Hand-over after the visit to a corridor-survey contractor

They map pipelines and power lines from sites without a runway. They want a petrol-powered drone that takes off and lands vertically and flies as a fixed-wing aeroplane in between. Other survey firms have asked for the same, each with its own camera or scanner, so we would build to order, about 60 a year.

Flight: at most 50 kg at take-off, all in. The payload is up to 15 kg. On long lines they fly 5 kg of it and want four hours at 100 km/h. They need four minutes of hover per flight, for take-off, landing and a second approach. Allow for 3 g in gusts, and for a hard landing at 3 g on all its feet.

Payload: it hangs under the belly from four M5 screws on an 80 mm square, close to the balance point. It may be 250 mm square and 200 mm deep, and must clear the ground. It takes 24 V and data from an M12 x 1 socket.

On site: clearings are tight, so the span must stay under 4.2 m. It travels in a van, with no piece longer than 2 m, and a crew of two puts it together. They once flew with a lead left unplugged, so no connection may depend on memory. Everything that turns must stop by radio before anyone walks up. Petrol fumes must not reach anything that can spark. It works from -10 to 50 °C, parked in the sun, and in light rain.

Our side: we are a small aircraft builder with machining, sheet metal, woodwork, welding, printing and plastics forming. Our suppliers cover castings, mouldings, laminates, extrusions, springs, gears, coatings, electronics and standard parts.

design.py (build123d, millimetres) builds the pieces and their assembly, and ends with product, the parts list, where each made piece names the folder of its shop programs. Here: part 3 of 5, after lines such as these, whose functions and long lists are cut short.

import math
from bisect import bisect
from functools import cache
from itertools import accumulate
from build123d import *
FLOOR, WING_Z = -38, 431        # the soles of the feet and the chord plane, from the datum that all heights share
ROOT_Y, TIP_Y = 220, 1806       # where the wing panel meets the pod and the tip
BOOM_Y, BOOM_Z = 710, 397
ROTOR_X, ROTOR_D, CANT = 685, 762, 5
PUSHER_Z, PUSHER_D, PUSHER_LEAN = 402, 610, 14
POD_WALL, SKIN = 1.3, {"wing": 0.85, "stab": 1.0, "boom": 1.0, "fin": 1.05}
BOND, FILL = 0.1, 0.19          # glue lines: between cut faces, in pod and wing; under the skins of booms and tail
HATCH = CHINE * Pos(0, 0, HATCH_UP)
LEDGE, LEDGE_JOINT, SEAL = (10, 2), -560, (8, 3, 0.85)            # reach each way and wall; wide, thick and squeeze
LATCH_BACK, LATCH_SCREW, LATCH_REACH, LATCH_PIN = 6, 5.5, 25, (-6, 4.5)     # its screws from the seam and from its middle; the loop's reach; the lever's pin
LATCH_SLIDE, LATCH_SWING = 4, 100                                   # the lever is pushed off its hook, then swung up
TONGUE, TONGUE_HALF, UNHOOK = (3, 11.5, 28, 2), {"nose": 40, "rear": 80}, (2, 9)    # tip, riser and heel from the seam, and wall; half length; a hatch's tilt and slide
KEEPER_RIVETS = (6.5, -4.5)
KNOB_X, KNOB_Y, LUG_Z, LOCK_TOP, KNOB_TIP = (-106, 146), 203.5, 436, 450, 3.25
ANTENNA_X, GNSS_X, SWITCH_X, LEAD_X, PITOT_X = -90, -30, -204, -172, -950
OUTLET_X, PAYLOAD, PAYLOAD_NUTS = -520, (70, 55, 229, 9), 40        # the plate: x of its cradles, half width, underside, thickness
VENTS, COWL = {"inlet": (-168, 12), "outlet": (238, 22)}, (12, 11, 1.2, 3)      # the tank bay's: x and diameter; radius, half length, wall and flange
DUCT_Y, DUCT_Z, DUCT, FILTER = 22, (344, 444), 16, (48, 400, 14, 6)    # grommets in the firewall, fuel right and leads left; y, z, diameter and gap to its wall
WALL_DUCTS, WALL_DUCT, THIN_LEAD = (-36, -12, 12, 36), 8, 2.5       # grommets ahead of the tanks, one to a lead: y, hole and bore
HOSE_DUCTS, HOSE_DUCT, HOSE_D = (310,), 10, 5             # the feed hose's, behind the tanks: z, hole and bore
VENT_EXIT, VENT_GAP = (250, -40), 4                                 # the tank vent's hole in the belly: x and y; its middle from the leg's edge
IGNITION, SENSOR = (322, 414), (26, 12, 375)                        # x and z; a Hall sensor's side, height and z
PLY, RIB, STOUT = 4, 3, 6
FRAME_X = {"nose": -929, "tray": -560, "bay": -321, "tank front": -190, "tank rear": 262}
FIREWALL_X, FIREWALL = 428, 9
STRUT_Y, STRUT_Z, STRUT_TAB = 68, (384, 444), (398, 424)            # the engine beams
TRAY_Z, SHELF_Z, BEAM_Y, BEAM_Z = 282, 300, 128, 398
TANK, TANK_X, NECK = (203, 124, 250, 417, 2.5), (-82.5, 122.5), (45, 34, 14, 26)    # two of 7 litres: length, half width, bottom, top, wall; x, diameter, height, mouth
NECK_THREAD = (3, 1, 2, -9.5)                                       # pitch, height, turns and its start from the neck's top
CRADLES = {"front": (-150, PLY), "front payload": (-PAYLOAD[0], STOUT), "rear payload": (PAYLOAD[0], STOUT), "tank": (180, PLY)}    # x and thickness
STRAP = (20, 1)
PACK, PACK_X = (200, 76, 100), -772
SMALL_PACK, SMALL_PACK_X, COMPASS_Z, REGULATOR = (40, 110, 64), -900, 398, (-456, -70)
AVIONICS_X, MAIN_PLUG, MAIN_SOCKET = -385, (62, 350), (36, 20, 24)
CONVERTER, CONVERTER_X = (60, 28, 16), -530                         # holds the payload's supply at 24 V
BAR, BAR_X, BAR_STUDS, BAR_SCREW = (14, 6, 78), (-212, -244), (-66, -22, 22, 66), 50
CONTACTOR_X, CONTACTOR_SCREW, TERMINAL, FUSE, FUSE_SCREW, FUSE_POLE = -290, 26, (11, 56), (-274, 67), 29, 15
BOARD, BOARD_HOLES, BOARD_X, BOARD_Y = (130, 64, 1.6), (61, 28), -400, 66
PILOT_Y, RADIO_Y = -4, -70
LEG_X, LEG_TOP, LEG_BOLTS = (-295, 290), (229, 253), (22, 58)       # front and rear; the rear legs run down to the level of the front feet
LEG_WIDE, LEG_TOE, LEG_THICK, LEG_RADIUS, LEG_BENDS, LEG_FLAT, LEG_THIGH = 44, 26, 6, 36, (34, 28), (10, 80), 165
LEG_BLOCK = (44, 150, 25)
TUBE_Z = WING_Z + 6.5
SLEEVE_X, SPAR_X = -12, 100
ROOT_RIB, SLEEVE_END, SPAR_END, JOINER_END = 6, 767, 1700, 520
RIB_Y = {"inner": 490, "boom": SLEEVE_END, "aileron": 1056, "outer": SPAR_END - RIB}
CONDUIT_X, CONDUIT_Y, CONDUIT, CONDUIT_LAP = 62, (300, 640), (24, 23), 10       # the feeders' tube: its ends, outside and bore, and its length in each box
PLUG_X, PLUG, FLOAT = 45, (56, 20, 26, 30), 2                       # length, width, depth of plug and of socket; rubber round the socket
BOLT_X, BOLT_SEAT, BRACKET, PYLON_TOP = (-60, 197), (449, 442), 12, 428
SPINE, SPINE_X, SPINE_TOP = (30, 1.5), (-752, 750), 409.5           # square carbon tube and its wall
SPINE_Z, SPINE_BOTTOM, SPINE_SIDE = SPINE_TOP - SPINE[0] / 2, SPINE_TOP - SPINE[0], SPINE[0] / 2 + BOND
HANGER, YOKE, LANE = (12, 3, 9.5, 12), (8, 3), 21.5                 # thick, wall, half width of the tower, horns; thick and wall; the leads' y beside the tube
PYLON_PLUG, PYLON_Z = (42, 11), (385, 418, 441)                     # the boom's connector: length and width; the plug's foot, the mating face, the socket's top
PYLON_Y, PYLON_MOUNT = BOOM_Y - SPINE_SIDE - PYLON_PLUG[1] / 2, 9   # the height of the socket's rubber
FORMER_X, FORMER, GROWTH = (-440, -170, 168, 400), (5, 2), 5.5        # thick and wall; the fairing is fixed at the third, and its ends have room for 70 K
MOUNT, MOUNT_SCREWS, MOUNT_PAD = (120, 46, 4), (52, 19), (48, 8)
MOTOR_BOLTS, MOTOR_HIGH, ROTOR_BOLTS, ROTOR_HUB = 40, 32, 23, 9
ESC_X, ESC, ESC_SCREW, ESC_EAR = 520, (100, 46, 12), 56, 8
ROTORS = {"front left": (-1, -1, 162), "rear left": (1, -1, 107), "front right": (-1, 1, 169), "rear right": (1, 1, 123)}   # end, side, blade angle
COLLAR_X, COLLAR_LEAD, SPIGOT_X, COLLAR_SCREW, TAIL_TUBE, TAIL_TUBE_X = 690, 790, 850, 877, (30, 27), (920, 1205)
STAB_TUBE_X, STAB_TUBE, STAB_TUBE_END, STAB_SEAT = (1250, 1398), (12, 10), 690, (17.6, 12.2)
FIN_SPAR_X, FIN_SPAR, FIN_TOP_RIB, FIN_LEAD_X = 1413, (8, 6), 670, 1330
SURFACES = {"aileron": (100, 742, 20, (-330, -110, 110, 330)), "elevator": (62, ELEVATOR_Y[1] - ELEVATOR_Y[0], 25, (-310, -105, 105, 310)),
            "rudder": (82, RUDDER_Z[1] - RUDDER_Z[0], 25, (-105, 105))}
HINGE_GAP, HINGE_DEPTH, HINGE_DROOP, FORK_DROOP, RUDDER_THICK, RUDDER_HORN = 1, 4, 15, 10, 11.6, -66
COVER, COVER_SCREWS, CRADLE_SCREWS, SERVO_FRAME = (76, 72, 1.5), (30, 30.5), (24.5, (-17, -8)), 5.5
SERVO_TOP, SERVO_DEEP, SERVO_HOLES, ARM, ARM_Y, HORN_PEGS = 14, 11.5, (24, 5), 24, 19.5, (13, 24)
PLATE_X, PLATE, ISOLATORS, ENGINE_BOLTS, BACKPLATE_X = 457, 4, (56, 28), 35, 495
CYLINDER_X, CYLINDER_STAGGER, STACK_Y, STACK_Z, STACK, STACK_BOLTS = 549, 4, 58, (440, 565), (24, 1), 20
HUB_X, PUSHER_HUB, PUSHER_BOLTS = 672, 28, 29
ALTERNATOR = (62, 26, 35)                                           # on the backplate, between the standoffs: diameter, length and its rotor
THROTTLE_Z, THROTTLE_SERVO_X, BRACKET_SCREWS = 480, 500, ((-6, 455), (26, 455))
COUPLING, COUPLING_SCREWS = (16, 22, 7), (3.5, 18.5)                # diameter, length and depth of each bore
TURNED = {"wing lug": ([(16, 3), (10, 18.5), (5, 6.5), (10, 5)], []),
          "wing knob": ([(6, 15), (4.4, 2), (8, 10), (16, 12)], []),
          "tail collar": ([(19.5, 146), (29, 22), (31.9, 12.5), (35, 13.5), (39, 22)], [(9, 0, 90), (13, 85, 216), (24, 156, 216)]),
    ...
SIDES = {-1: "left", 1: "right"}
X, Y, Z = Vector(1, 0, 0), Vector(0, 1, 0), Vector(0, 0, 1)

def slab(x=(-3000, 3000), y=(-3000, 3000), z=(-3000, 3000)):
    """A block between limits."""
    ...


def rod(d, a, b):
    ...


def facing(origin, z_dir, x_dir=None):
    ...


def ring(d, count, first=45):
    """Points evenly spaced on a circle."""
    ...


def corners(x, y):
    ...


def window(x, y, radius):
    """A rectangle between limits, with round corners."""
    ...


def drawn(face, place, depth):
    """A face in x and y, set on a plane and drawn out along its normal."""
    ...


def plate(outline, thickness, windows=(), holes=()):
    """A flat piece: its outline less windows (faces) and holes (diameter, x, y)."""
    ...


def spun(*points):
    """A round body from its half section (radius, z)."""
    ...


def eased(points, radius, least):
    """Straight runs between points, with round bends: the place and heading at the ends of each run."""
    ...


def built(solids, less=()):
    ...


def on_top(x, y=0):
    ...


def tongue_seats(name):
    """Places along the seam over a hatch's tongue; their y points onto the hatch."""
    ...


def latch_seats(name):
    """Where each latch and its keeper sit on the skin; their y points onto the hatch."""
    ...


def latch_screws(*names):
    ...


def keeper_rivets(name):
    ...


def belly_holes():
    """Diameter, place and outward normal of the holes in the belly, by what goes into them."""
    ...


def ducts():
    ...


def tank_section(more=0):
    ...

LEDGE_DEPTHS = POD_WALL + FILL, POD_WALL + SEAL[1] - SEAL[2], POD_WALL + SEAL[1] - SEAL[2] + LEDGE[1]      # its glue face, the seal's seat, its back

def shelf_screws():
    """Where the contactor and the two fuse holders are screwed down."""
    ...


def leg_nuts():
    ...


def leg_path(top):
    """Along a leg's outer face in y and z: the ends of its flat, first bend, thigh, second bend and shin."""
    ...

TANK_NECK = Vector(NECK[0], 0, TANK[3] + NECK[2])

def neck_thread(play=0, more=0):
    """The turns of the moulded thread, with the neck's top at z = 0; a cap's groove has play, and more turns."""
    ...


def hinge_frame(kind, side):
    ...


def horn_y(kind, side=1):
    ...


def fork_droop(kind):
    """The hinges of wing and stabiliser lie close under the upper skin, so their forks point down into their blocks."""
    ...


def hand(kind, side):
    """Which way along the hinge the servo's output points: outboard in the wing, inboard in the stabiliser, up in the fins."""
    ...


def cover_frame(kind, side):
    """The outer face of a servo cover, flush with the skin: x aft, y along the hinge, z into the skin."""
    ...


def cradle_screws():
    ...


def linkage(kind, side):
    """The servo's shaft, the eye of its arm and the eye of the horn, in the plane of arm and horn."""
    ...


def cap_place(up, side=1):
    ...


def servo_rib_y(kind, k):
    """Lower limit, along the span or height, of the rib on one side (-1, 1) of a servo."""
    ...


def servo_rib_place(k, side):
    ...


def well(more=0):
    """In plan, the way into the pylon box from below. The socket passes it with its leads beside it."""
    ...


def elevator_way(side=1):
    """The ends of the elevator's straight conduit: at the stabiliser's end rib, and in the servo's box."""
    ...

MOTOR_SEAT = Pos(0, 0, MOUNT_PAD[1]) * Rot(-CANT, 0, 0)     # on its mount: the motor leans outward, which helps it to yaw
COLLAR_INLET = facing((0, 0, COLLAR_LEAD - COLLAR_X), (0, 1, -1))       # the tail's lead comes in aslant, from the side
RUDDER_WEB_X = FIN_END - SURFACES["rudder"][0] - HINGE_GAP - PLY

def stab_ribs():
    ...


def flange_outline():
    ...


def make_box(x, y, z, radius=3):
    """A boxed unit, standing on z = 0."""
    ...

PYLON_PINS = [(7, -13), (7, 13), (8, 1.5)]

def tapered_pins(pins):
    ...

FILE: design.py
@cache
def make_pylon_plug():
    """Its mating face is z = 0; its leads leave at both ends."""
    high = PYLON_Z[1] - PYLON_Z[0]
    return built([make_box(*PYLON_PLUG, high - BOND, 2).moved(Pos(0, 0, -high)), *tapered_pins(PYLON_PINS)])


@cache
def make_pylon_socket():
    """Its leads leave at the side, over its rubber mount."""
    return built([make_box(*PYLON_PLUG, PYLON_Z[2] - PYLON_Z[1], 2)], [rod(d + 0.2, (x, 0, 0), (x, 0, 9)) for d, x in PYLON_PINS])


@cache
def make_pylon_mount():
    return plate(well(-BOND).moved(Pos(-CONDUIT_X, -PYLON_Y, 0)), PYLON_MOUNT, [window(*[(-size / 2, size / 2) for size in PYLON_PLUG], 2)])


@cache
def make_tail_socket():
    """Its flange seats on the floor of the collar's mouth. The nose is tapered, and has a flat as its key."""
    seat = COLLAR_X + TURNED["tail collar"][1][-1][1] - SPIGOT_X + BOND
    return built([spun((0, -22), (6.45, -22), (6.45, seat), (9, seat), (9, -0.5), (3.9, -0.5), (3.9, 6), (2.9, 8.5), (0, 8.5))], [slab((2.9, 5), (-5, 5), (-0.5, 9))])


@cache
def make_tail_plug():
    return built([rod(13.9, (0, 0, 0), (0, 0, 18))], [rod(8.1, (0, 0, 0), (0, 0, 9)) - slab((3.1, 5), (-5, 5), (-1, 10))])


SERVO_INLET = facing((10, 0, -26), -Z)      # the floor of the socket in a servo's case


@cache
def make_servo():
    """Standard case 40 x 20 with 48 x 10 holes; the output's axis is z."""
    holes = [rod(2.6, (10 + x, y, -10), (10 + x, y, -6)) for x, y in corners(*SERVO_HOLES)] + [rod(7, (0, 0, 0), (0, 0, 8)).moved(SERVO_INLET)]
    return built([drawn(window((-10, 30), (-10, 10), 1.5), Pos(0, 0, -34), 34), slab((-17.5, 37.5), (-9, 9), (-9, -6.5))], [rod(6.1, (0, 0, -6), (0, 0, 0)), *holes])


@cache
def make_servo_plug():
    return built([rod(7.02, (0, 0, 0), (0, 0, 12))])


@cache
def make_servo_socket():
    return built([rod(9.8, (0, 0, -6), (0, 0, 8))], [rod(7, (0, 0, 0), (0, 0, 8))])


@cache
def make_servo_output():
    return built([rod(6.03, (0, 0, -5.95), (0, 0, 0)), rod(5.96, (0, 0, 0), (0, 0, 7.5))], [slab((-4, 4), (2.5, 4), (1, 8))])


@cache
def make_servo_arm():
    """The output with its arm, which points along y."""
    z = ARM_Y - SERVO_TOP - 1.5
    return built([rod(6.03, (0, 0, -5.95), (0, 0, z)), rod(10, (0, 0, 0.1), (0, 0, z + 3)), drawn(window((-3.5, 3.5), (0, ARM + 3.5), 3.4), Pos(0, 0, z), 3)], [rod(3.1, (0, ARM, 0), (0, ARM, 9))])


@cache
def make_pushrod(kind):
    """An M3 rod with a ball link at each end; the eyes' axes are z."""
    _, a, b = linkage(kind, 1)
    length = (b - a).length
    eyes = [rod(8, (x, 0, -2), (x, 0, 2)) for x in (0, length)]
    return built([rod(3, (3, 0, 0), (length - 3, 0, 0)), *eyes, rod(3.9, (3, 0, 0), (19, 0, 0)), rod(3.9, (length - 19, 0, 0), (length - 3, 0, 0))], [rod(3.06, (x, 0, -3), (x, 0, 3)) for x in (0, length)])


@cache
def make_hinge_fork():
    return built([rod(4, (-18, 0, 0), (-2.1, 0, 0)), *[slab((-2.5, 0), (s * 0.7, s * 1.4), (-1, 1)) for s in SIDES], *[rod(2.8, (0, s * 0.7, 0), (0, s * 1.4, 0)) for s in SIDES], rod(1.2, (0, -1, 0), (0, 1, 0))])


@cache
def make_hinge_tongue():
    return built([rod(4, (2.1, 0, 0), (18, 0, 0)), slab((0, 2.5), (-0.65, 0.65), (-1, 1)), rod(3, (0, -0.65, 0), (0, 0.65, 0))], [rod(1.26, (0, -1, 0), (0, 1, 0))])


@cache
def make_crankcase():
    """In the frame of the crankshaft: z runs aft from the product's x = 0, y is up."""
    back, mid = BACKPLATE_X, CYLINDER_X
    case = spun((0, back), (38, back), (38, mid + 38), (30, mid + 50), (21, mid + 86), (21, mid + 91), (0, mid + 91))
    lugs = [drawn(window((-43, 43), (-43, 43), 8), Pos(0, 0, back), 9), slab((-38.5, 38.5), (-27, 27), (mid - 33, mid + 33)), slab((-25, 25), (0, 38.5), (mid - 26, mid + 26))]
    holes = [rod(6, (x, y, back), (x, y, back + 9)) for x, y in corners(ENGINE_BOLTS, ENGINE_BOLTS)] + [rod(10.06, (0, 0, back), (0, 0, mid))]
    holes += [rod(20.06, (0, 0, back + 12), (0, 0, mid + 92)), rod(62.5, (0, 0, mid - 22.1), (0, 0, mid + 22.1))]
    return built([case, *lugs], holes)

@cache
def make_crankshaft():
    """With the alternator's stub, its webs and the propeller hub: six M5 on a 29 circle round a pilot of 10."""
    mid, stub = CYLINDER_X, BACKPLATE_X - ALTERNATOR[1] + 4
    shaft = spun((0, stub), (5, stub), (5, BACKPLATE_X + 13), (10, BACKPLATE_X + 13), (10, mid - 22), (30, mid - 22), (30, mid - 10), (10, mid - 10), (10, mid + 10), (30, mid + 10),
                 (30, mid + 22), (10, mid + 22), (10, mid + 92), (20, mid + 92), (20, HUB_X - 16), (22, HUB_X - 14), (22, HUB_X), (4.97, HUB_X), (4.97, HUB_X + PUSHER_HUB + 3), (0, HUB_X + PUSHER_HUB + 3))
    return built([shaft], [rod(5, (x, y, HUB_X - 16), (x, y, HUB_X)) for x, y in ring(PUSHER_BOLTS, 6, 0)])


@cache
def make_alternator_stator():
    d, length, rotor = ALTERNATOR
    back, front, gap = BACKPLATE_X, BACKPLATE_X - length, rotor / 2 + 0.5
    return built([spun((0, front), (d / 2 - 2, front), (d / 2, front + 2), (d / 2, back), (gap, back), (gap, front + 3), (0, front + 3))])


@cache
def make_alternator_rotor():
    _, length, rotor = ALTERNATOR
    return built([rod(rotor, (0, 0, BACKPLATE_X - length + 4), (0, 0, BACKPLATE_X - 3))], [rod(10, (0, 0, BACKPLATE_X - length), (0, 0, BACKPLATE_X))])


@cache
def make_cylinder():
    """Its axis is y, from the crankshaft; the exhaust port looks up."""
    pad = STACK_Z[0] - 1 - PUSHER_Z
    fins = [drawn(window((-half, half), (-half, half), 15), Plane.XZ.offset(-y - 2), 2) for y, half in ((78, 36), (85, 37), (92, 37), (99, 37), (106, 36))]
    low = [drawn(window((-34, 34), (-34, 20), 13), Plane.XZ.offset(-y - 2), 2) for y in (50, 57, 64, 71)]
    head = [drawn(window((-33, 33), (104, 128 - abs(z) / 4), 8), Pos(0, 0, z - 1), 2) for z in (-26, -18, -10, 10, 18, 26)]
    holes = [rod(5, (s * STACK_BOLTS, STACK_Y, pad - 10), (s * STACK_BOLTS, STACK_Y, pad)) for s in SIDES] + [rod(20, (0, STACK_Y, 0), (0, STACK_Y, pad)), rod(44, (0, 38, 0), (0, 102, 0))]
    return built([rod(52, (0, 38.5, 0), (0, 112, 0)), slab((-28, 28), (38.5, 44), (-26.5, 26.5)), drawn(flange_outline(), Pos(0, STACK_Y, 12), pad - 12), *fins, *low, *head, rod(14, (0, 110, 0), (0, 124, 0))], holes)


@cache
def make_plug_cap():
    return built([rod(16, (0, 124, 0), (0, 144, 0)), rod(13, (0, 136.5, 0), (-42, 136.5, 0))])


@cache
def make_carburettor():
    """Its origin lies on the throttle shaft, which runs along x."""
    return built([make_box(42, 36, 30, 5).moved(Pos(0, 0, -16)), spun((0, 14), (13, 14), (17, 26), (0, 26)), rod(24, (0, 18, -2), (0, 23, -2))], [rod(22, (0, 0, -17), (0, 0, 27)), rod(6.04, (-22, 0, 0), (22, 0, 0))])


@cache
def make_throttle_shaft():
    start = THROTTLE_SERVO_X + 1.5 + COUPLING[1] - COUPLING[2] - CYLINDER_X
    return built([rod(5.96, (start, 0, 0), (23, 0, 0)), rod(9, (21.1, 0, 0), (23, 0, 0)), rod(9, (-23, 0, 0), (-21.1, 0, 0)), rod(21, (0, 0, -0.5), (0, 0, 0.5)).rotate(Axis.X, 50)], [slab((start, start + 7), (-4, 4), (2.5, 4))])


@cache
def make_exhaust_gasket():
    return plate(flange_outline(), 1, holes=[(21, 0, 0)] + [(5.5, s * STACK_BOLTS, 0) for s in SIDES])


@cache
def make_isolator():
    """A rubber bobbin with an M6 stud below and an M6 hole above."""
    high = PLATE_X - FIREWALL_X - FIREWALL
    return built([spun((0, -20), (3, -20), (3, 0), (10, 0), (10, 2), (8.5, high / 2), (10, high - 2), (10, high), (3, high), (3, high - 9), (0, high - 9))])


@cache
def make_grommet(hole, bore, panel):
    """Its outer flange lies on z = 0."""
    r, lip = hole / 2, min(hole / 8, 2)
    return built([spun((bore / 2, -panel - 1.4 * lip), (r, -panel - 1.4 * lip), (r + lip, -panel), (r, -panel), (r, 0), (r + 2 * lip, 0), (r + 1.5 * lip, 1.5 * lip), (bore / 2, 1.5 * lip))])


@cache
def make_bulkhead(head, tail):
    """A fitting with an M12 x 1 neck: its head outside the skin, and its barb or terminals inside."""
    return built([spun((0, -16), (tail / 2, -16), (tail / 2, -10), (6, -10), (6, 0.12), (9, 0.12), (8, 3), (5, 3), (5, 3 + head), (0, 3 + head))])


@cache
def make_panel_nut():
    with BuildPart() as nut:
        with BuildSketch():
            RegularPolygon(9, 6, major_radius=False)
            Circle(6, mode=Mode.SUBTRACT)
        extrude(amount=6)
    return nut.part


@cache
def make_rivet():
    """As set; its upper head lies on z = 0."""
    return built([spun((0, -4.5), (1.3, -4.1), (2.2, -3), (1.25, -3), (1.25, 0), (2.2, 0), (1.3, 1.1), (0, 1.5))])


@cache
def make_current_sensor():
    side, high, _ = SENSOR
    return built([make_box(side, side, high)], [rod(10, (0, 0, 0), (0, 0, high))])


BARBS = ring(13, 3, 0)


@cache
def make_tank_cap():
    """Screws onto the neck, and seals on its top at z = 0."""
    r = NECK[1] / 2 + BOND
    return built([spun((0, 0), (r, 0), (r, -11), (r + 3.5, -11), (r + 3.5, 3), (0, 3)), *[rod(4, (x, y, -10), (x, y, 14)) for x, y in BARBS]], [rod(6, (0, 0, 0), (0, 0, 3)), *neck_thread(BOND, 1)])


@cache
def make_fuel_sender():
    """A probe that hangs from the cap to just over the tank's floor."""
    return built([rod(6.02, (0, 0, TANK[2] + 8 - TANK_NECK.Z), (0, 0, 3)), rod(7.6, (0, 0, 3), (0, 0, 11))])


@cache
def make_fuel_filter():
    return built([rod(FILTER[2], (0, 0, -15), (0, 0, 15)), rod(4, (0, 0, -23), (0, 0, 23))])


@cache
def make_filter_clip():
    """Open toward -x, on a foot that is bonded to the wall. It holds the filter clear of the ledge, so that this lifts out through the hatch."""
    r, wall = FILTER[2] / 2, FILTER[2] / 2 + FILTER[3]
    return built([rod(2 * r + 2.4, (0, 0, -5), (0, 0, 5)), slab((r - 1, wall), (-3, 3), (-5, 5)), slab((wall - 1.5, wall), (-9, 9), (-9, 9))],
                 [rod(2 * r, (0, 0, -9), (0, 0, 9)), slab((-2 * r, 0), (-5.5, 5.5), (-9, 9))])


@cache
def make_hose_clip():
    """Holds the tank vent beside a leg. Open toward -x, on a foot that is bonded to the leg's edge."""
    r = HOSE_D / 2
    return built([rod(2 * r + 2, (0, 0, -4), (0, 0, 4)), slab((r - 1, VENT_GAP - BOND), (-2.8, 2.8), (-4, 4))], [rod(2 * r, (0, 0, -9), (0, 0, 9)), slab((-2 * r, 0), (-2, 2), (-9, 9))])


@cache
def make_latch():
    """The base, with two cheeks round the lever's pin and a step under its tail; the seam runs along x."""
    y, z = LATCH_PIN
    cheeks = [drawn(window((y - 3, y + 3), (0, z + 2), 1), Plane.YZ.offset(x), 1) for x in (-3.1, 2.1)]
    body = [drawn(window((-8, 8), (y - 7, 4), 2), Pos(), 1), slab((-3.1, 3.1), (y - 7, y - 3.5), (0, z - 2.05)), *cheeks, rod(2, (-3, y, z), (3, y, z))]
    return built(body, [rod(2.4, (s * LATCH_SCREW, 0, 0), (s * LATCH_SCREW, 0, 1)) for s in SIDES])


@cache
def make_latch_lever():
    """Its spring draws the loop under the keeper's hook and the tail over the base's step, so it can't rise until it is pushed forward. Lever and loop are one piece."""
    y, z = LATCH_PIN
    loop = (window((-5, 5), (4, LATCH_REACH + 1.5), 2) - window((-3.5, 3.5), (LATCH_REACH - 9, LATCH_REACH), 0.4)).faces()[0]
    slot = window((y - LATCH_SLIDE - 1.05, y + 1.05), (z - 1.05, z + 1.05), 1.04)
    return built([drawn(window((y - LATCH_SLIDE - 2.5, 6.5), (z - 2, z + 2), 0.5), Plane.YZ.offset(-2), 4), drawn(loop, Pos(0, 0, z - 0.7), 1.4)], [drawn(slot, Plane.YZ.offset(-2), 4)])


@cache
def make_latch_keeper():
    """The lever bears on its pad, and the loop on its post, under the hook."""
    x, y = KEEPER_RIVETS
    body = [drawn(window((-x - 2.5, x + 2.5), (y - 4.5, 0), 2), Pos(), 1.3), slab((-1.5, 1.5), (-13.5, y), (0, 1.3)), slab((-1.5, 1.5), (-13.5, -11.5), (0, LATCH_PIN[1] - 0.85)),
            slab((-3, 3), (-3, -BOND), (0, 8.5)), slab((-3, 3), (-3, 2), (7.3, 8.5))]
    return built(body, [rod(2.6, (s * x, y, 0), (s * x, y, 2)) for s in SIDES])


@cache
def make_antenna():
    return built([spun((0, -10), (3.4, -10), (3.4, 0.05), (6, 0.05), (6, 26), (3.5, 32), (3.5, 186), (2, 190), (0, 190))])


@cache
def make_gnss():
    return built([spun((0, 0), (27, 0), (27, 10), (22, 16), (0, 16))])


@cache
def make_arming_switch():
    return built([make_box(34, 22, 12, 4), rod(12, (0, 0, 0), (0, 0, 16)), rod(6.6, (0, 0, -8), (0, 0, 0))])


@cache
def make_pitot():
    """A flange and a mast square to the belly, and a tube that points ahead."""
    knee, ahead = Vector(0, 0, 18), belly_holes()["Airspeed probe"][2]
    return built([rod(5.9, (0, 0, -8), (0, 0, 22)), rod(14, (0, 0, 0.05), (0, 0, 2)), rod(5, knee, knee + Vector(ahead.Z, 0, -ahead.X) * 60)])


@cache
def make_contactor():
    y, top = TERMINAL
    holes = [rod(d, (0, s * at, z), (0, s * at, z + depth)) for s in SIDES for d, at, z, depth in ((4.5, CONTACTOR_SCREW, 0, 5), (6, y, top - 10, 10))]
    return built([make_box(44, 62, 5), rod(40, (0, 0, 0), (0, 0, top - 10)), *[rod(13, (0, s * y, top - 10), (0, s * y, top)) for s in SIDES]], holes)


@cache
def make_fuse():
    return built([make_box(24, 68, 5), make_box(22, 46, 22)], [rod(4.5, (0, s * FUSE_SCREW, 0), (0, s * FUSE_SCREW, 5)) for s in SIDES])


@cache
def make_main_socket():
    """The aircraft's half: split pins, sunk in a shroud."""
    shroud = built([make_box(*MAIN_SOCKET)], [make_box(32.2, 16.2, 14, 2)])
    sensing = [rod(1.5, (0, 4 * s, 7), (0, 4 * s, 14)) for s in SIDES]      # short, so they meet last
    return built([shroud, *[rod(8.02, (8 * s, 0, 3), (8 * s, 0, 14)) for s in SIDES], *sensing])


@cache
def make_main_plug():
    """The pack's half, which is always live: sleeves, sunk in its body."""
    sensing = [rod(1.6, (0, 4 * s, 6), (0, 4 * s, 14)) for s in SIDES]
    return built([make_box(32, 16, 33.9, 2).moved(Pos(0, 0, -20))], [rod(8, (8 * s, 0, 2), (8 * s, 0, 14)) for s in SIDES] + sensing)


@cache
def make_cable_lug():
    """A ring lug whose barrel stands up beside its screw."""
    return built([drawn(window((-6.5, 6.5), (-6.5, 17), 3), Pos(), 2), rod(11, (0, 12, 0), (0, 12, 18))], [rod(6.4, (0, 0, -1), (0, 0, 3))])


@cache
def make_band(kind):
    """A webbing strap, across x: round the tank, or round the packs and the tray."""
    wide, thick = STRAP
    if kind == "tank":
        inner, outer = tank_section(), tank_section(thick)
    else:
        half, high = (PACK[1] + 1, PACK[2]) if kind == "pack" else (SMALL_PACK[1] / 2, SMALL_PACK[2])
        inner, outer = (window((-half - m, half + m), (TRAY_Z - m, TRAY_Z + PLY + high + m), m) for m in (0, thick))
    return built([drawn(outer - inner, Plane.YZ.offset(-wide / 2), wide)])


# ---- Copies: where each stands, what it moves with, how it is joined and in which order it goes in
PLACES, BODIES, JOINS, JOINTS, LOOPS, DRIVES, CABLES = {}, {"frame": []}, [], [], [], [], []


def copy(name, place=Pos(), body="frame"):
    PLACES.setdefault(name, []).append(Pos(0, 0, -FLOOR) * place)
    BODIES.setdefault(body, []).append(made := f"{name}-{len(PLACES[name])}")
    return made


def standing(point):
    """A point's place over the floor."""
    return tuple(Vector(point) - Z * FLOOR)


def join(kind, first, *others):
    JOINS.extend([first, other, kind] for other in others)


def put(copies, way=None, travel=40):
    step = {"put": [copies] if isinstance(copies, str) else list(copies)}
    return step if way is None else {**step, "from": tuple(Vector(way).normalized()), "travel": travel}


def group(name, steps, way, travel):
    """Steps that are done aside, and the step that brings them in."""
    return [{"group": name, "steps": steps}, put("@" + name, way, travel)]


def axis_of(place, way=Z):
    return (place * Pos(way)).position - place.position


def screws(name, places, body="frame"):
    """Screws that come in along their own axis."""
    return put([copy(name, p, body) for p in places], axis_of(places[0]), 50)


def on_x(x):
    return Location(Plane.YZ.offset(x))


def on_y(y, thickness, side):
    """A flat piece drawn in x and z that lies from y to y + thickness on that side."""
    return Location(Plane.XZ.offset(-(y + thickness) if side > 0 else y))


def seated(point, normal, lift=0):
    """Square on a skin, with its x aft."""
    return facing(point + normal * lift, normal, X - normal * normal.X)


def flipped(place, thickness, flip):
    return place * Pos(0, 0, thickness) * Rot(180, 0, 0) if flip else place


def cable(d, finish, *points, radius=None):
    CABLES.append({"d": d, "finish": finish, "through": [["frame", standing(p), tuple(way)] for p, way in eased(points, radius or 4 * d, 2 * d)]})


def ribbon(d, finishes, points):
    """Cores or tubes side by side."""
    for k, finish in enumerate(finishes):
        cable(d, finish, *[Vector(p) + (X + Y + Z) * 0.71 * d * (k - (len(finishes) - 1) / 2) for p in points])


def three_core(*points):
    """Return, supply and signal."""
    ribbon(1.2, ("black rubber", "red rubber", "white rubber"), points)


def hinge(name, body, at, axis, travel=None, on="frame"):
    JOINTS.append({"name": name, "type": "hinge", "on": on, "moves": body, "at": standing(at), "axis": tuple(axis), **({"range": [-travel, travel]} if travel else {})})


def unhooks(name, at, along, about, slide, turn, after, **more):
    """A body of that name that slides and turns."""
    JOINTS.append({"name": name, "type": "turn-slide", "on": "frame", "moves": name, "at": standing(at), "axis": tuple(along), "about": tuple(about),
                   "range": {"slide": [0, slide], "turn": [0, turn]}, "after": after, **more})


def control(kind, side, web, ribs, box=None):
    """A servo under its cover, the surface and the linkage. Gives the steps for hinge blocks, frame and box, and those that follow the skins."""
    name, h, cover, frame = f"{SIDES[side]} {kind}", hand(kind, side), cover_frame(kind, side), hinge_frame(kind, side)
    inward, along, title = axis_of(cover), axis_of(frame, Y), kind.capitalize()
    seat = copy("Servo frame", cover * Pos(0, 0, COVER[2]))
    blocks = [copy("Rudder hinge block" if kind == "rudder" else "Hinge block", frame * Pos(0, y, 0)) for y in SURFACES[kind][3]]
    join("glue", web, *blocks)
    join("glue", seat, *ribs)
    lid = copy("Servo cover", flipped(cover, COVER[2], h < 0))
    cradle = copy("Servo cradle", cover * Pos(0, 0, COVER[2]) * Rot(0, 0, 90 - 90 * h))
    shaft = cover * facing((-10, h * SERVO_TOP, SERVO_DEEP), Y * h, X)
    servo, arm = copy("Servo", shaft), copy("Servo arm", shaft * Rot(0, 0, 90 - 90 * h), name + " arm")
    plug = copy("Servo plug", shaft * SERVO_INLET)
    join("press", plug, servo)
    unit = [put(cradle), put([servo, arm], along * h), put(plug, -along * h, 20), screws("Servo screw", [shaft * Pos(10 + x, y, -6.5) for x, y in corners(*SERVO_HOLES)]),
            put(lid, -inward), screws("Cover screw", [cover * facing((x, h * y, 0), -Z) for x, y in cradle_screws()])]
    steps = group(name + " servo", unit, -inward, 60) + [screws("Cover screw", [cover * facing((x, y, 0), -Z) for x, y in corners(*COVER_SCREWS)])]

    panel = copy(f"{SIDES[side].capitalize()} rudder" if kind == "rudder" else title, frame, name)
    lever = copy(title + " horn", frame * Pos(0, horn_y(kind, side), 0), name)
    join("glue", panel, lever)
    leaf, droop = [put(panel), put(lever, -axis_of(frame))], Rot(0, HINGE_DROOP * (kind != "rudder"), 0)
    for y, block in zip(SURFACES[kind][3], blocks):
        fork, tongue = copy("Hinge fork", frame * Pos(0, y, 0) * fork_droop(kind)), copy("Hinge tongue", frame * Pos(0, y, 0) * droop, name)
        join("glue", fork, web, block)
        join("glue", tongue, panel)
        leaf.append(put([fork, tongue], -axis_of(frame * droop, X)))
    steps += group(name, leaf, axis_of(frame * fork_droop(kind), X), 140)

    centre, eye, pin = linkage(kind, side)
    out = along * h
    link = copy(title + " pushrod", facing(eye + out * 3.6, out, pin - eye), name + " pushrod")
    steps.append(put(link, -axis_of(frame)))
    for spot, body in ((eye, name + " arm"), (pin, name)):
        steps += [screws("Link screw", [facing(spot + out * 5.7, out)], body), put(copy("Link nut", facing(spot - out * 1.5, -out), body), -out, 12)]
    hinge(name, name, frame.position, axis_of(frame, Y) * (-side if kind == "rudder" else 1), SURFACES[kind][2])
    hinge(name + " servo", name + " arm", centre, along)
    hinge(name + " link", name + " pushrod", eye, along, on=name + " arm")
    LOOPS.append({"between": [name + " pushrod", name], "at": standing(pin), "axis": tuple(along)})
    DRIVES.append({"joint": name, "by": [servo, arm], "rated": 2.5, "peak": 3.5, "speed": 400})
    if not box:
        return [put(blocks, Y, 30), put(seat, -inward)], steps
    join("glue", box, seat, *ribs)
    return [put(blocks, -axis_of(frame), 30), put(seat, -inward), put(box, inward)], steps


def servo_lead(kind, side):
    """The last two points of a servo's lead: beyond the rib, and at its plug."""
    return [(cover_frame(kind, side) * Pos(0, -hand(kind, side) * y, SERVO_DEEP)).position for y in (52, 38 - SERVO_TOP)]


def tank_place(k):
    """The front tank (0) is turned round, so that both necks stand clear of the joiners."""
    return Pos(TANK_X[k], 0, 0) * Rot(0, 0, 180 - 180 * k)


def vent_way():
    """The tank vent's way along the front edge of the left rear leg: the ends of its run on the thigh, then on the shin."""
    (*_, thigh, knee, shin, toe), way = leg_path(LEG_TOP[1])
    half, first, total = LEG_WIDE / 2, LEG_BENDS[0], sum(LEG_BENDS)

    def beside(point, bend, wide):
        middle = point + way(bend + 90) * (LEG_THICK / 2)
        return Vector(LEG_X[1] - wide - VENT_GAP, -middle.Y, middle.Z)
    return [beside(thigh + (knee - thigh) * 0.25, first, half), beside(knee, first, half), beside(shin, total, half),
            beside(shin + (toe - shin) * 0.7, total, half - 0.35 * (LEG_WIDE - LEG_TOE))]


def tank_mouth(k):
    return (tank_place(k) * Pos(TANK_NECK)).position


FILTER_SPOT, SENSOR_X = Pos(FRAME_X["tank rear"] - FILTER[2] / 2 - FILTER[3], *FILTER[:2]), FRAME_X["tank front"] - SENSOR[0] / 2


def pod_structure():
    belly = copy("Pod belly")
    nose, tray_frame, bay, front, rear = (copy(name.capitalize() + " frame", on_x(x)) for name, x in FRAME_X.items())
    wall, end = copy("Firewall", on_x(FIREWALL_X)), copy("Tail ring")
    cradles = [copy(name.capitalize() + " cradle", on_x(x - thickness / 2)) for name, (x, thickness) in CRADLES.items()]
    join("glue", belly, nose, tray_frame, bay, front, rear, end, *cradles)
    join("glue", wall, end)
    struts = [copy("Engine beam", on_y(STRUT_Y, STOUT, s)) for s in SIDES]
    for strut in struts:
        join("glue", strut, rear, wall)
    ignition, strainer, clip = copy("Ignition unit", facing((IGNITION[0], -STRUT_Y - STOUT, IGNITION[1]), -Y, X)), copy("Fuel filter", FILTER_SPOT), copy("Filter clip", FILTER_SPOT)
    compass = copy("Compass", facing((FRAME_X["nose"], 0, COMPASS_Z), -X))
    join("glue", struts[0], ignition)       # on foam tape, as the compass
    join("glue", nose, compass)
    join("clamp", clip, strainer)
    join("glue", clip, rear)
    fire = [copy("Firewall grommet", facing((FIREWALL_X + FIREWALL, *p), X)) for p in ducts()]
    vapour = [copy("Wall grommet", facing((FRAME_X["tank front"] + PLY, y, DUCT_Z[1]), X)) for y in WALL_DUCTS]
    hoses = [copy("Hose grommet", facing((FRAME_X["tank rear"], DUCT_Y, z), -X)) for z in HOSE_DUCTS]
    sensors = [copy("Current sensor", Pos(SENSOR_X, s * BAR[2], SENSOR[2])) for s in SIDES]
    join("press", wall, *fire)
    join("press", front, *vapour)
    join("press", rear, *hoses)
    join("glue", front, *sensors)
    gussets = [copy("Leg gusset", on_y(STRUT_Y, PLY, s)) for s in SIDES]
    mount, nuts = copy("Payload plate", Pos(0, 0, PAYLOAD[2])), [copy("Payload nut", Pos(*p, sum(PAYLOAD[2:]))) for p in corners(PAYLOAD_NUTS, PAYLOAD_NUTS)]
    join("glue", mount, belly, *cradles[1:3], *nuts)
    steps = [put(belly), put([nose, tray_frame, bay, *cradles], Z, 280), *group("vapour wall", [put(front), put(vapour, X, 20)], Z, 280),
             *group("engine box", [put(rear), put(hoses, -X, 20), put(clip, -X, 20), put(struts, X), put(wall, X), put(fire, X, 20), put(end, X), put(ignition, -Y)], Z, 280),
             *group("payload plate", [put(mount), put(nuts, Z, 20)], -Z, 30)]
    for x, top, frame, braces, name in zip(LEG_X, LEG_TOP, (bay, rear), (gussets, struts), ("Front leg", "Rear leg")):
        block = copy("Leg block", Pos(x, 0, top))
        nuts = [copy("Leg nut", Pos(x, y, top + LEG_BLOCK[2])) for y in leg_nuts()]
        join("glue", block, frame, belly, *braces, *nuts)
        steps += group(name.lower() + " block", [put(block), put(nuts, Z, 20)], -Z, 50)
        for s in SIDES:
            turn = Pos(x, 0, 0) * Rot(0, 0, 90 - 90 * s)
            strut, shoe = copy(name, turn), copy("Foot", turn * Pos(0, leg_path(top)[0][-1].Y, FLOOR))
            join("glue", strut, shoe)
            steps += [put(strut, -Z), put(shoe, axis_of(turn, leg_path(top)[1](sum(LEG_BENDS))))]
        steps.append(screws("Leg bolt", [facing((x, y, top - LEG_THICK), -Z) for y in leg_nuts()]))
    vent = vent_way()
    clips = [copy("Hose clip", seated(a + (b - a) * t, (b - a).normalized())) for a, b in (vent[:2], vent[2:]) for t in (0.15, 0.85)]
    join("glue", "Rear leg-1", *clips)
    steps += [put(clips, -X, 30), put(gussets, Z, 260), *belly_fittings(belly)]
    tray, shelf = copy("Equipment tray", Pos(0, 0, TRAY_Z)), copy("Power shelf", Pos(0, 0, SHELF_Z))
    join("glue", tray, nose, tray_frame, bay, belly)
    nuts = [copy("Shelf nut", facing((*p, SHELF_Z), -Z)) for p in shelf_screws()]
    join("glue", shelf, bay, front, *gussets, *nuts)
    for gusset in gussets:
        join("glue", gusset, bay, front)
    steps += [put(tray, Z, 260), *group("shelf", [put(shelf), put(nuts, -Z, 20)], Z, 260)]
    beams, ribs, strips = [], [], []
    for s in SIDES:
        beam, rib, strip = copy("Wing beam", on_y(BEAM_Y, PLY, s)), copy("Pod root rib", on_y(ROOT_Y - ROOT_RIB, ROOT_RIB, s)), copy(SIDES[s].capitalize() + " chine tape")
        sleeves = [copy(name, facing((x, s * BEAM_Y, TUBE_Z), Y * s)) for name, x in (("Centre sleeve", SLEEVE_X), ("Centre rear sleeve", SPAR_X))]
        face = facing((PLUG_X, s * ROOT_Y, TUBE_Z), Y * s, X)
        rubber, socket = copy("Socket mount", face * Pos(0, 0, -ROOT_RIB - BOND)), copy("Socket", face)
        blocks = [copy("Lock block", Pos(x, s * KNOB_Y, LUG_Z) * Rot(0, 0, 90 - 90 * s)) for x in KNOB_X]
        inserts = [copy("Knob insert", Pos(x, s * KNOB_Y, LOCK_TOP)) for x in KNOB_X]
        floor = copy("Gallery floor", flipped(Pos(0, 0, BEAM_Z - BOND - RIB), RIB, s < 0))
        join("glue", floor, belly, beam, front, rear)
        join("glue", beam, front, rear, *sleeves)
        join("glue", rib, belly, rubber, *sleeves, *blocks)
        join("glue", socket, rubber)
        join("glue", strip, belly)
        for block, insert in zip(blocks, inserts):
            join("press", block, insert)
        steps += [put(floor, Z, 120), put(beam, Z, 120), put(sleeves, Y * s, 110), put(rib, Y * s), put(rubber, Y * s), put(socket, Y * s, 50), put(blocks, Z), put(inserts, Z, 20), put(strip, -Y * s, 20)]
        beams, ribs, strips = beams + [beam], ribs + [rib], strips + [strip]
    steps += [*equipment(tray, shelf, bay), put(compass, -X, 12), put(sensors, Z, 120)]
    top, ledges, seat = copy("Pod top"), [copy(name) for name in ("Front ledge", "Rear ledge")], copy("Tank ledge")
    join("glue", top, belly, nose, front, end, seat, *beams, *ribs, *ledges, *strips)
    join("glue", seat, rear, *beams)
    steps += group("top", [put(top), *[put(ledge, -axis_of(HATCH), 200) for ledge in ledges], put(seat, -Z, 80)], Z, 220) + top_fittings(top)
    tanks, straps = [copy("Fuel tank", tank_place(k)) for k in (0, 1)], [copy("Tank strap", Pos(s * PAYLOAD[0], 0, 0)) for s in SIDES]
    lids = ("front tank cap", "rear tank cap")
    caps, probes = ([copy(name, tank_place(k) * Pos(TANK_NECK), body) for k, body in enumerate(lids)] for name in ("Tank cap", "Fuel sender"))
    for k, (strap, tank, holder, cap, probe) in enumerate(zip(straps, tanks, cradles[1:3], caps, probes)):
        JOINTS.append({"name": lids[k], "type": "screw", "on": "frame", "moves": lids[k], "at": standing(tank_mouth(k)), "axis": tuple(Z), "pitch": NECK_THREAD[0],
                       "range": [0, 1440], "comes_out": True, "holds_by": [cap, tank]})
        join("press", cap, probe)
        join("tie", strap, tank)
        join("glue", strap, holder)
    filled = lambda k: [put(tanks[k]), put(caps[k], Z, 15) | {"lead": NECK_THREAD[0], "at": standing(tank_mouth(k))}, put(probes[k], Z, 190)]
    return steps + [{"group": "front tank", "steps": filled(0)}, {"put": ["@front tank"], "path": [(TANK_X[1] - TANK_X[0], 0, 0), (0, 0, 260)]},
                    *group("rear tank", filled(1), Z, 260), {"put": straps, "in_place": "wound"}, put(strainer, Z, 120)]


def main_plug(side):
    return facing((FRAME_X["bay"], side * MAIN_PLUG[0], MAIN_PLUG[1]), X, Y)


def equipment(tray, shelf, bay):
    deck, floor = TRAY_Z + PLY, SHELF_Z + PLY
    base, contactor = copy("Bus base", Pos(sum(BAR_X) / 2, 0, floor)), copy("Contactor", Pos(CONTACTOR_X, 0, floor))
    fuses, bars = [copy("Lift fuse", Pos(FUSE[0], s * FUSE[1], floor)) for s in SIDES], floor + 9 + BAR[1]
    join("glue", shelf, base)
    studs = [Pos(x, y, bars) * Rot(0, 0, 180 * (y < 0)) for x in BAR_X for y in BAR_STUDS]
    bus = [put(base), put([copy("Bus bar", Pos(x, 0, floor + 9)) for x in BAR_X], Z), screws("Bar screw", [Pos(x, s * BAR_SCREW, bars) for x in BAR_X for s in SIDES]),
           put([copy("Cable lug", p) for p in studs], Z), put([copy("Safety washer", p * Pos(0, 0, 2)) for p in studs], Z),
           screws("Lug screw", [p * Pos(0, 0, 2.7) for p in studs])]
    sockets = [copy("Main socket", main_plug(s)) for s in SIDES]
    join("glue", bay, *sockets)
    spot, posts = Pos(BOARD_X, BOARD_Y, deck), [Pos(CONTACTOR_X, s * TERMINAL[0], floor + TERMINAL[1]) for s in SIDES]
    holder, radio, regulator = copy("Board tray", spot), copy("Data radio", Pos(AVIONICS_X, RADIO_Y, deck)), copy("Alternator regulator", Pos(*REGULATOR, deck))
    converter = copy("Payload converter", Pos(CONVERTER_X, 0, deck))
    dampers = [copy("Damper", Pos(AVIONICS_X + x, PILOT_Y + y, deck)) for x, y in corners(38, 15)]
    pilot = copy("Autopilot", Pos(AVIONICS_X, PILOT_Y, deck + 8))
    join("glue", tray, holder, radio, regulator, converter, *dampers)     # all but the first on tape
    join("glue", pilot, *dampers)
    return [*group("bus", bus, Z, 200), put([contactor, *fuses], Z, 200), screws("Button screw", [Pos(*p, floor + 5) for p in shelf_screws()]),
            *[put([copy("Cable lug", p * Pos(0, 0, z) * Rot(0, 0, angle)) for p in posts], Z) for z, angle in ((0, 90), (2, -90))],
            put([copy("Safety washer", p * Pos(0, 0, 4)) for p in posts], Z), screws("Terminal screw", [p * Pos(0, 0, 4.7) for p in posts]),
            put([holder, radio, regulator, converter, *dampers], Z, 220), put(pilot, Z, 220), put(copy("Power board", spot * Pos(0, 0, 10)), Z, 220),
            screws("Tapping screw", [spot * Pos(x, y, 10 + BOARD[2]) for x, y in corners(*BOARD_HOLES)]), put(sockets, -X, 50)]


def belly_fittings(belly):
    """All but the grommets are bedded in sealant; the probe's back nut is left out."""
    steps = []
    for name, (d, point, normal) in belly_holes().items():
        if name in VENTS:       # the inlet faces forward; the larger outlet faces aft, and draws
            cowl = copy("Vent cowl", seated(point, normal) * Rot(0, 0, 180 * (name == "inlet")))
            join("glue", cowl, belly)
            steps.append(put(cowl, normal))
        elif "drain" not in name:
            fitting = copy("Grommet" if d == 24 else name, seated(point, normal))
            join("press" if "grommet" in name else "glue", fitting, belly)
            steps.append(put(fitting, normal))
        if 12 < d < 13:
            steps.append(put(copy("Panel nut", seated(point, -normal, POD_WALL + 0.35)), -normal, 20))
    return steps


def top_fittings(top):
    """Antenna and switch are bedded in sealant; their back nuts are left out."""
    lead = copy("Lead grommet", seated(*on_top(LEAD_X)))
    join("press", lead, top)
    on_back = [copy(name, seated(*on_top(x), lift)) for name, x, lift in (("Antenna", ANTENNA_X, 0), ("GNSS receiver", GNSS_X, 0.05), ("Arming switch", SWITCH_X, 0.16))]
    join("glue", top, *on_back)
    return [put(part, on_top(x)[1]) for part, x in zip((lead, *on_back), (LEAD_X, ANTENNA_X, GNSS_X, SWITCH_X))]


def hatch(name, place):
    """A hatch with its seal, tongue and keepers, and its latches. With these open it is tilted, drawn out from under the ledge, and lifted off."""
    body, up, (tilt, slide) = name + " hatch", axis_of(place), UNHOOK
    lid, seal, lip = copy(body.capitalize(), place, body), copy("Hatch seal" if name == "nose" else "Rear hatch seal", body=body), copy(body.capitalize() + " tongue", body=body)
    join("glue", lid, seal, lip)
    own, steps, opened = [put(lid), put(seal, -up, 150), put(lip, -up, 150)], [], {}
    for k, (base, keeper) in enumerate(latch_seats(name)):
        hook = copy("Latch keeper", keeper, body)
        join("glue", hook, lid)     # bedded in epoxy on the curved skin, then riveted
        own.append(put(hook, axis_of(keeper), 20))
        own += [put(copy("Keeper rivet", spot * Pos(0, 0, 1.3), body), axis_of(keeper), 20) for spot in keeper_rivets(name)[2 * k:2 * k + 2]]
        joint, onto = f"{name} latch {k + 1}", axis_of(base, Y)
        latch = [copy("Latch", base), copy("Latch lever", base, joint)]
        steps += [{"put": latch, "path": [tuple(onto * LATCH_SLIDE), tuple(axis_of(base) * 20)]}, screws("Latch screw", [spot * Pos(0, 0, 1) for spot in latch_screws(name)[2 * k:2 * k + 2]])]
        unhooks(joint, (base * Pos(0, *LATCH_PIN)).position - onto * LATCH_SLIDE, onto, axis_of(base, X), LATCH_SLIDE, LATCH_SWING, {joint + ".slide": LATCH_SLIDE}, holds_by=latch)
        opened |= {joint + ".slide": LATCH_SLIDE, joint + ".turn": LATCH_SWING}
    edge, away = (tongue_seats(name)[0] * Pos(0, LEDGE[0], -LEDGE_DEPTHS[2])).position, X if name == "rear" else -X
    pivot = Vector(edge.X, 0, edge.Z)
    unhooks(body, pivot, away, away.cross(Z), slide, tilt, opened | {body + ".turn": tilt}, comes_out=True)
    return [{"group": body, "steps": own},
            {"put": ["@" + body], "turn": {"at": standing(pivot), "axis": tuple(away.cross(Z)), "angle": tilt}, "path": [tuple(away * slide), tuple(up * 150)]}, *steps]


def engine():
    crank = facing((0, 0, PUSHER_Z), X, Y)
    at = lambda x, y, z: crank * Pos(y, z, x)
    case, shaft = copy("Crankcase", crank), copy("Crankshaft", crank * Rot(0, 0, 90 + PUSHER_LEAN), "pusher")
    alternator = [copy("Alternator stator", crank), copy("Alternator rotor", crank, "pusher")]
    pots = [Pos(CYLINDER_X + s * CYLINDER_STAGGER, 0, PUSHER_Z) * Rot(0, 0, 90 - 90 * s) for s in SIDES]
    throttle = Pos(CYLINDER_X, 0, THROTTLE_Z)
    parts = [case, shaft, *alternator, *[copy("Cylinder", p) for p in pots], *[copy("Plug cap", p * Rot(0, 180 * (k == 0), 0)) for k, p in enumerate(pots)],
             copy("Reed block", Pos(CYLINDER_X, 0, PUSHER_Z + 38.5)), copy("Carburettor", throttle), copy("Throttle shaft", throttle, "throttle")]
    base = copy("Engine plate", at(PLATE_X, 0, 0))
    servo = facing((THROTTLE_SERVO_X, 0, THROTTLE_Z), X, Y)
    motor, output = copy("Throttle servo", servo), copy("Throttle servo output", servo, "throttle")
    plug = copy("Servo plug", servo * SERVO_INLET)
    join("press", plug, motor)
    coupling = copy("Throttle coupling", facing((THROTTLE_SERVO_X + 1, 0, THROTTLE_Z), X, Z), "throttle")
    bobbins, bolts = corners(*ISOLATORS), corners(ENGINE_BOLTS, ENGINE_BOLTS)
    steps = [put(base), put([copy("Isolator", at(FIREWALL_X + FIREWALL, *p)) for p in bobbins], -X), screws("Isolator screw", [at(PLATE_X + PLATE, *p) for p in bobbins]),
             put(copy("Throttle bracket"), X), screws("Bracket screw", [facing((PLATE_X + PLATE + 4, y, z), X) for y, z in BRACKET_SCREWS]), put([motor, output], X), put(plug, -X, 20),
             screws("Servo screw", [servo * Pos(10 + x, y, -6.5) for x, y in corners(*SERVO_HOLES)]), put(coupling, X),
             put([copy("Engine standoff", at(PLATE_X + PLATE, *p)) for p in bolts], X), put(parts, X, 60), screws("Engine bolt", [at(PLATE_X, *p) * Rot(180, 0, 0) for p in bolts]),
             screws("Set screw", [Pos(THROTTLE_SERVO_X + 1 + z, 0, THROTTLE_Z + 6.5) for z in COUPLING_SCREWS], "throttle")]
    for s, pot in zip(SIDES, pots):
        port = pot * Pos(0, STACK_Y, STACK_Z[0] - PUSHER_Z)
        flange, stack = copy("Exhaust flange", port), copy("Exhaust stack", port)
        join("weld", flange, stack)     # TIG fillet
        steps += [put(copy("Exhaust gasket", port * Pos(0, 0, -1)), Z), *group(SIDES[s] + " stack", [put(flange), put(stack, Z)], Z, 80),
                  screws("Exhaust screw", [port * Pos(k * STACK_BOLTS, 0, 4) for k in SIDES])]
    hinge("pusher", "pusher", (HUB_X, 0, PUSHER_Z), X)
    hinge("throttle", "throttle", throttle.position, X, 37.5)
    DRIVES.extend([{"joint": "pusher", "by": [case, shaft], "rated": 10.6, "peak": 11.5, "speed": 45000}, {"joint": "throttle", "by": [motor, output], "rated": 0.5, "peak": 0.9, "speed": 400}])
    inside = [{"put": [copy(name, at(FIREWALL_X - 1.6, *p) * turn) for p in bobbins], "path": [(-110, 0, 0), (0, 0, 160)]} for name, turn in (("Washer", Pos()), ("Lock nut", Rot(180, 0, 0)))]
    return group("engine", steps, X, 60) + inside


def wing(s):
    side, out = SIDES[s].capitalize(), Y * s
    along = lambda x, y, z=TUBE_Z: facing((x, s * y, z), out, X)
    root, sleeve, spar = copy("Wing root rib", on_y(ROOT_Y, ROOT_RIB, s)), copy("Wing sleeve", along(SLEEVE_X, ROOT_Y)), copy("Wing spar", along(SPAR_X, ROOT_Y))
    doubler, stop, plug = copy("Root doubler", on_y(ROOT_Y + ROOT_RIB + BOND, STOUT, s)), copy("Joiner stop", along(SPAR_X, JOINER_END + 0.5)), copy("Plug", along(PLUG_X, ROOT_Y))
    lugs = [copy("Wing lug", facing((x, s * (ROOT_Y + ROOT_RIB + 3), LUG_Z), -out, Z)) for x in KNOB_X]
    ribs = {name: copy(name.capitalize() + " rib", on_y(y, RIB, s)) for name, y in RIB_Y.items()}
    bracket = copy("Boom bracket", on_y(BOOM_Y - BRACKET / 2, BRACKET, s))
    bay = [copy(name, servo_rib_place(k, s)) for k, name in ((-1, "Inner servo rib"), (1, "Outer servo rib"))]
    caps = [copy("Spar cap", cap_place(up, s)) for up in SIDES]
    web = copy("Aileron web", hinge_frame("aileron", s) * Pos(-HINGE_GAP - PLY * (s > 0), 0, 0) * facing((0, 0, 0), X * s, Y * s))
    lower, upper, strip, core, tip = (copy(f"{side} {name}") for name in ("lower skin", "upper skin", "wing tape", "wing core", "tip"))
    funnel, conduit = copy("Root box", along(PLUG_X, ROOT_Y)), copy("Feeder conduit", along(CONDUIT_X, CONDUIT_Y[0]))
    pylon, tube, box = (copy(f"{side} {name}") for name in ("pylon box", "aileron conduit", "aileron box"))
    socket, rubber = copy("Pylon socket", pylon_face(s)), copy("Pylon mount", pylon_face(s))
    join("glue", root, sleeve, doubler, plug, funnel, *lugs)
    join("glue", spar, root, stop, bracket, core, *ribs.values(), *bay)
    join("glue", sleeve, doubler, ribs["inner"], ribs["boom"], bracket, core)
    join("glue", web, ribs["outer"], *bay)
    join("glue", conduit, funnel, ribs["inner"], pylon)
    join("glue", pylon, bracket, lower, tube, rubber)
    join("glue", box, tube, upper)
    join("glue", socket, rubber)
    for skin, cap in zip((lower, upper), caps):
        join("glue", skin, root, web, tip, *ribs.values(), *bay, bracket, cap, strip, core)
        join("glue", cap, bracket, core)
    join("glue", upper, lower)
    seat, last = control("aileron", s, web, bay, box)
    steps = [put(root), put([sleeve, spar], out), put(doubler, out, 560), put(stop, -out, 330), put([funnel, *lugs], out), put(conduit, out), put(ribs["inner"], out, 1240), put(pylon, out),
             put(bracket, out, 1030), put([ribs["boom"], ribs["aileron"], *bay, ribs["outer"]], out, 960), put(web, X), *seat, {"put": [tube], "in_place": "threaded"},
             put(caps[0], -Z), put(caps[1], Z), put(lower, -Z, 60), put(strip, Z, 60), put(upper, Z, 60), {"put": [core], "in_place": "poured"}, put(tip, out)]
    # The leads of the pylon's socket and of the servo are drawn to the root, bare end first, and are pinned into the plug there
    steps += [put(socket, -Z), put(rubber, -Z), *last, put(plug, -out)]
    return group(SIDES[s] + " wing", steps, out, 600) + [screws("Wing knob", [Pos(x, s * KNOB_Y, LUG_Z + KNOB_TIP) for x in KNOB_X])]


def motor_seat(end, side):
    return Pos(end * ROTOR_X, side * BOOM_Y, SPINE_TOP) * Rot(0, 0, 90 - 90 * side) * MOTOR_SEAT


def rotor_frame(name):
    end, side, angle = ROTORS[name]
    return motor_seat(end, side) * Rot(0, 0, angle - 90 + 90 * side)

def pylon_face(side):
    """Where a boom's plug meets the wing's socket, on the inboard side of the spine."""
    return Pos(CONDUIT_X, side * PYLON_Y, PYLON_Z[1]) * Rot(0, 0, 90 - 90 * side)


def boom(s):
    """Lifted straight onto its bracket, it plugs itself in. The fairing grows with heat and the carbon doesn't: it is bonded to the spine at one former, and slides at the others and on the collar."""
    here = Pos(0, s * BOOM_Y, 0)
    spine, block = copy("Boom spine", here * Pos(0, 0, SPINE_Z)), copy("Spine block", here * Pos(0, 0, SPINE_Z))
    hangers = [copy("Boom hanger", here * on_x(x - HANGER[0] / 2)) for x in BOLT_X]
    yokes = [copy("Motor yoke", here * on_x(e * ROTOR_X + k * MOUNT_SCREWS[0] - YOKE[0] / 2)) for e in SIDES for k in SIDES]
    saddles = [copy("Controller saddle", here * on_x(e * ESC_X + k * ESC_SCREW - 4)) for e in SIDES for k in SIDES]
    turned_out = here * facing((COLLAR_X, 0, BOOM_Z), X, Z * -s)
    collar, sleeve, plug = copy("Tail collar", turned_out), copy("Lead sleeve", turned_out * COLLAR_INLET * Pos(0, 0, 9)), copy("Pylon plug", pylon_face(s))
    socket = copy("Tail socket", here * facing((SPIGOT_X, 0, BOOM_Z), X, Z))       # bonded while it is mated with its tail, which clocks its key
    formers = [copy("Boom former", here * on_x(x - FORMER[0] / 2)) for x in FORMER_X]
    skins, strips = [copy(f"Boom {name} skin", here) for name in SIDES.values()], [copy(name + " tape", here) for name in ("Keel", "Front crown", "Rear crown")]
    join("glue", spine, block, *hangers, *yokes, *saddles, plug, formers[2])
    join("glue", collar, block, sleeve, socket)
    for skin in skins:
        join("glue", skin, *formers, *strips)
    join("glue", *skins)
    steps = [put(spine), put(formers[2], X, 600), put(hangers[0], -X, 720), put(hangers[1], X, 580), put(formers[:2], -X, 600), put(formers[3], X, 370), put([*yokes, *saddles], -Z),
             put(plug, Z), put(block, X, 80), put(collar, X, 80), put(sleeve, axis_of(turned_out * COLLAR_INLET), 20), put(socket, X, 90),
             put(skins[0], -Y, 60), put(strips, Y, 60), put(skins[1], Y, 60),
             put([copy("Motor controller", here * Pos(e * ESC_X, 0, SPINE_BOTTOM - BOND)) for e in SIDES], -Z),
             screws("Controller screw", [here * facing((e * ESC_X + k * ESC_SCREW, 0, SPINE_BOTTOM - BOND - ESC_EAR - 2), -Z) for e in SIDES for k in SIDES])]
    for name, (end, side, _) in ROTORS.items():
        if side == s:
            seat, spin, body = motor_seat(end, s), rotor_frame(name), name + " rotor"
            stator, bell = copy("Motor stator", seat), copy("Motor bell", spin, body)
            motor = [copy("Motor base", seat), stator, bell, copy("Motor ring", spin * Pos(0, 0, 3.5), body), *[copy("Motor bearing", seat * Pos(0, 0, z)) for z in (1, 16)]]
            unit = [put(copy("Motor mount", seat * MOTOR_SEAT.inverse())), put(motor, axis_of(seat)), screws("Motor screw", [seat * facing((x, y, -4), -Z) for x, y in ring(MOTOR_BOLTS, 4)])]
            steps += group(name + " motor", unit, Z, 40) + [screws("Mount screw", [here * Pos(end * ROTOR_X + x, y, SPINE_TOP + MOUNT[2]) for x, y in corners(*MOUNT_SCREWS)])]
            hinge(body, body, seat.position, axis_of(seat))
            DRIVES.append({"joint": body, "by": [stator, bell], "rated": 4.1, "peak": 6.5, "speed": 32100})
    return group(SIDES[s] + " boom", steps, -Z, 80) + [screws(name, [here * Pos(x, 0, z)]) for name, x, z in zip(("Front boom bolt", "Rear boom bolt"), BOLT_X, BOLT_SEAT)]


def fin(s):
    side, here = SIDES[s].capitalize(), Pos(0, s * BOOM_Y, 0)
    aft = lambda x: here * facing((x, 0, BOOM_Z), X, Z)
    root, tube, spigot, plug = copy(side + " fin root", here), copy("Tail tube", aft(TAIL_TUBE_X[0])), copy("Tail spigot", aft(SPIGOT_X)), copy("Tail plug", aft(SPIGOT_X))
    spar = copy("Fin spar", here * Pos(FIN_SPAR_X, 0, BOOM_Z - 10))
    ribs = [copy(name + " fin rib", here * Pos(0, 0, z)) for name, z in (("Lower", servo_rib_y("rudder", -1)), ("Middle", servo_rib_y("rudder", 1)), ("Upper", FIN_TOP_RIB))]
    web, inner, outer = copy("Rudder web", here * on_x(RUDDER_WEB_X)), copy(side + " fin inner skin", here), copy(side + " fin outer skin", here)
    join("glue", tube, root, spigot)
    join("glue", spigot, plug)
    join("glue", spar, root, *ribs)
    join("glue", web, root, *ribs)
    strip, outlet = copy("Fin tape", here), here * facing((FIN_LEAD_X, -s * 11, BOOM_Z), -Y * s)
    socket, lead = copy("Servo socket", outlet), copy("Servo plug", outlet)       # the elevator's lead parts here
    join("glue", root, socket)
    join("press", lead, socket)
    for skin in (inner, outer):
        join("glue", skin, tube, web, strip, *ribs)
    join("glue", inner, outer)
    seat, last = control("rudder", s, web, ribs[:2])
    steps = [put(root), put(tube, -X, 80), put(spigot, -X, 70), put(plug, -X), put(spar, Z), put(ribs, Z, 260), put(web, X), *seat,
             put(socket, -Y * s), put(inner, -Y * s), put(strip, Y * s), put(outer, Y * s), *last, put(lead, -Y * s, 20)]
    bolts = [facing((x, s * (BOOM_Y + seat), BOOM_Z), Y * s) for x, seat in zip(STAB_TUBE_X, STAB_SEAT)]
    return group(SIDES[s] + " fin", steps, Y * s, 60) + [put([copy("Fin washer", p) for p in bolts], Y * s, 20)] + [
        screws(name, [p * Pos(0, 0, 1.2)]) for name, p in zip(("Front fin screw", "Rear fin screw"), bolts)]


def tail():
    tubes = [copy("Stabiliser tube", facing((x, -STAB_TUBE_END, BOOM_Z), Y)) for x in STAB_TUBE_X]
    upper, lower = copy("Stabiliser upper skin"), copy("Stabiliser lower skin")
    middle = copy("Stabiliser rib", on_y(-RIB / 2, RIB, 1))
    steps, last, ribs, webs = [put(middle), put(tubes, Y, 720)], [], [middle], []
    for s in SIDES:
        own = [copy("Stabiliser rib", on_y(y, RIB, s)) for y in stab_ribs()]
        plugs = [copy("Stabiliser plug", facing((x, s * (STAB_TUBE_END - 25), BOOM_Z), Y * s)) for x in STAB_TUBE_X]
        web = copy("Elevator web", hinge_frame("elevator", s) * on_x(-HINGE_GAP - PLY))
        for tube, plug in zip(tubes, plugs):
            join("glue", tube, plug)
        join("glue", web, *own)
        start, end = elevator_way(s)
        box, conduit = copy(SIDES[s].capitalize() + " elevator box"), copy("Elevator conduit", facing(start, end - start))
        join("glue", box, conduit, upper)
        seat, more = control("elevator", s, web, own[:2], box)
        steps += [put(own, Y * s, 400), put(plugs, Y * s), put(web, X), *seat, put(conduit, start - end, 300)]
        last, ribs, webs = last + more, ribs + own, webs + [web]
    for piece in (*tubes, upper, lower):
        join("glue", piece, *ribs)
    join("glue", upper, lower, *webs)
    join("glue", lower, *webs)
    strip, core = copy("Stabiliser tape"), copy("Stabiliser core")
    for skin in (upper, lower):
        join("glue", skin, strip, core)
    steps += [put(lower, -Z), put(strip, Z), put(upper, Z), {"put": [core], "in_place": "poured"}, *last, *fin(-1), *fin(1)]
    return group("tail", steps, X, 100) + [screws("Button screw", [facing((COLLAR_SCREW, s * BOOM_Y + 17.5 * k, BOOM_Z), Y * k) for s in SIDES]) for k in SIDES]


def closing():
    """Packs, hatches and, last of all, the propellers."""
    deck, tray = TRAY_Z + PLY, "Equipment tray-1"
    packs = [copy("Lift pack", Pos(PACK_X, s * (PACK[1] / 2 + 1), deck)) for s in SIDES]
    small = copy("Avionics pack", Pos(SMALL_PACK_X, 0, deck))
    straps, strap = [copy("Pack strap", Pos(PACK_X + x, 0, 0)) for x in (-55, 55)], copy("Small strap", Pos(SMALL_PACK_X, 0, 0))
    for band in straps:
        join("tie", band, tray, *packs)
    join("tie", strap, tray, small)
    plugs = [copy("Main plug", main_plug(s)) for s in SIDES]
    for k, plug in enumerate(plugs, 1):
        join("press", plug, f"Main socket-{k}")     # its sprung pins hold it
    steps = [{"put": [small], "path": [(0, 0, 8), (112, 0, 0), (0, 0, 240)]}, {"put": packs, "path": [(0, 0, 8), (52, 0, 0), (0, 0, 240)]},
             {"put": [*straps, strap], "in_place": "wound"}, {"put": plugs, "path": [(-20, 0, 0), (0, 0, 200)]}]
    steps += hatch("nose", HATCH) + hatch("rear", Pos())
    for name, (end, side, _) in ROTORS.items():
        spin, body = rotor_frame(name) * Pos(0, 0, MOTOR_HIGH), name + " rotor"
        up, hub = axis_of(spin), spin * Pos(0, 0, 27)
        steps += [put(copy("Rotor adapter", spin, body), up), put(copy("Clockwise rotor" if end * side > 0 else "Anticlockwise rotor", hub, body), up),
                  put(copy("Rotor clamp", hub * Pos(0, 0, ROTOR_HUB), body), up), screws("Rotor screw", [hub * Pos(x, y, ROTOR_HUB + 3) for x, y in ring(ROTOR_BOLTS, 4)], body)]
    back = facing((HUB_X + PUSHER_HUB, 0, PUSHER_Z), X, Y) * Rot(0, 0, 90 + PUSHER_LEAN)
    return steps + [put(copy("Pusher", back * Rot(180, 0, 0), "pusher"), X), put(copy("Pusher washer", back, "pusher"), X),
                    screws("Pusher bolt", [back * Pos(x, y, 4) for x, y in ring(PUSHER_BOLTS, 6, 0)], "pusher")]


RED, BLACK, GREY, HOSE = "red rubber", "black rubber", "dark grey rubber", "#d8b62a plastic"
DECK, WALL_X = TRAY_Z + PLY, FRAME_X["tank front"]
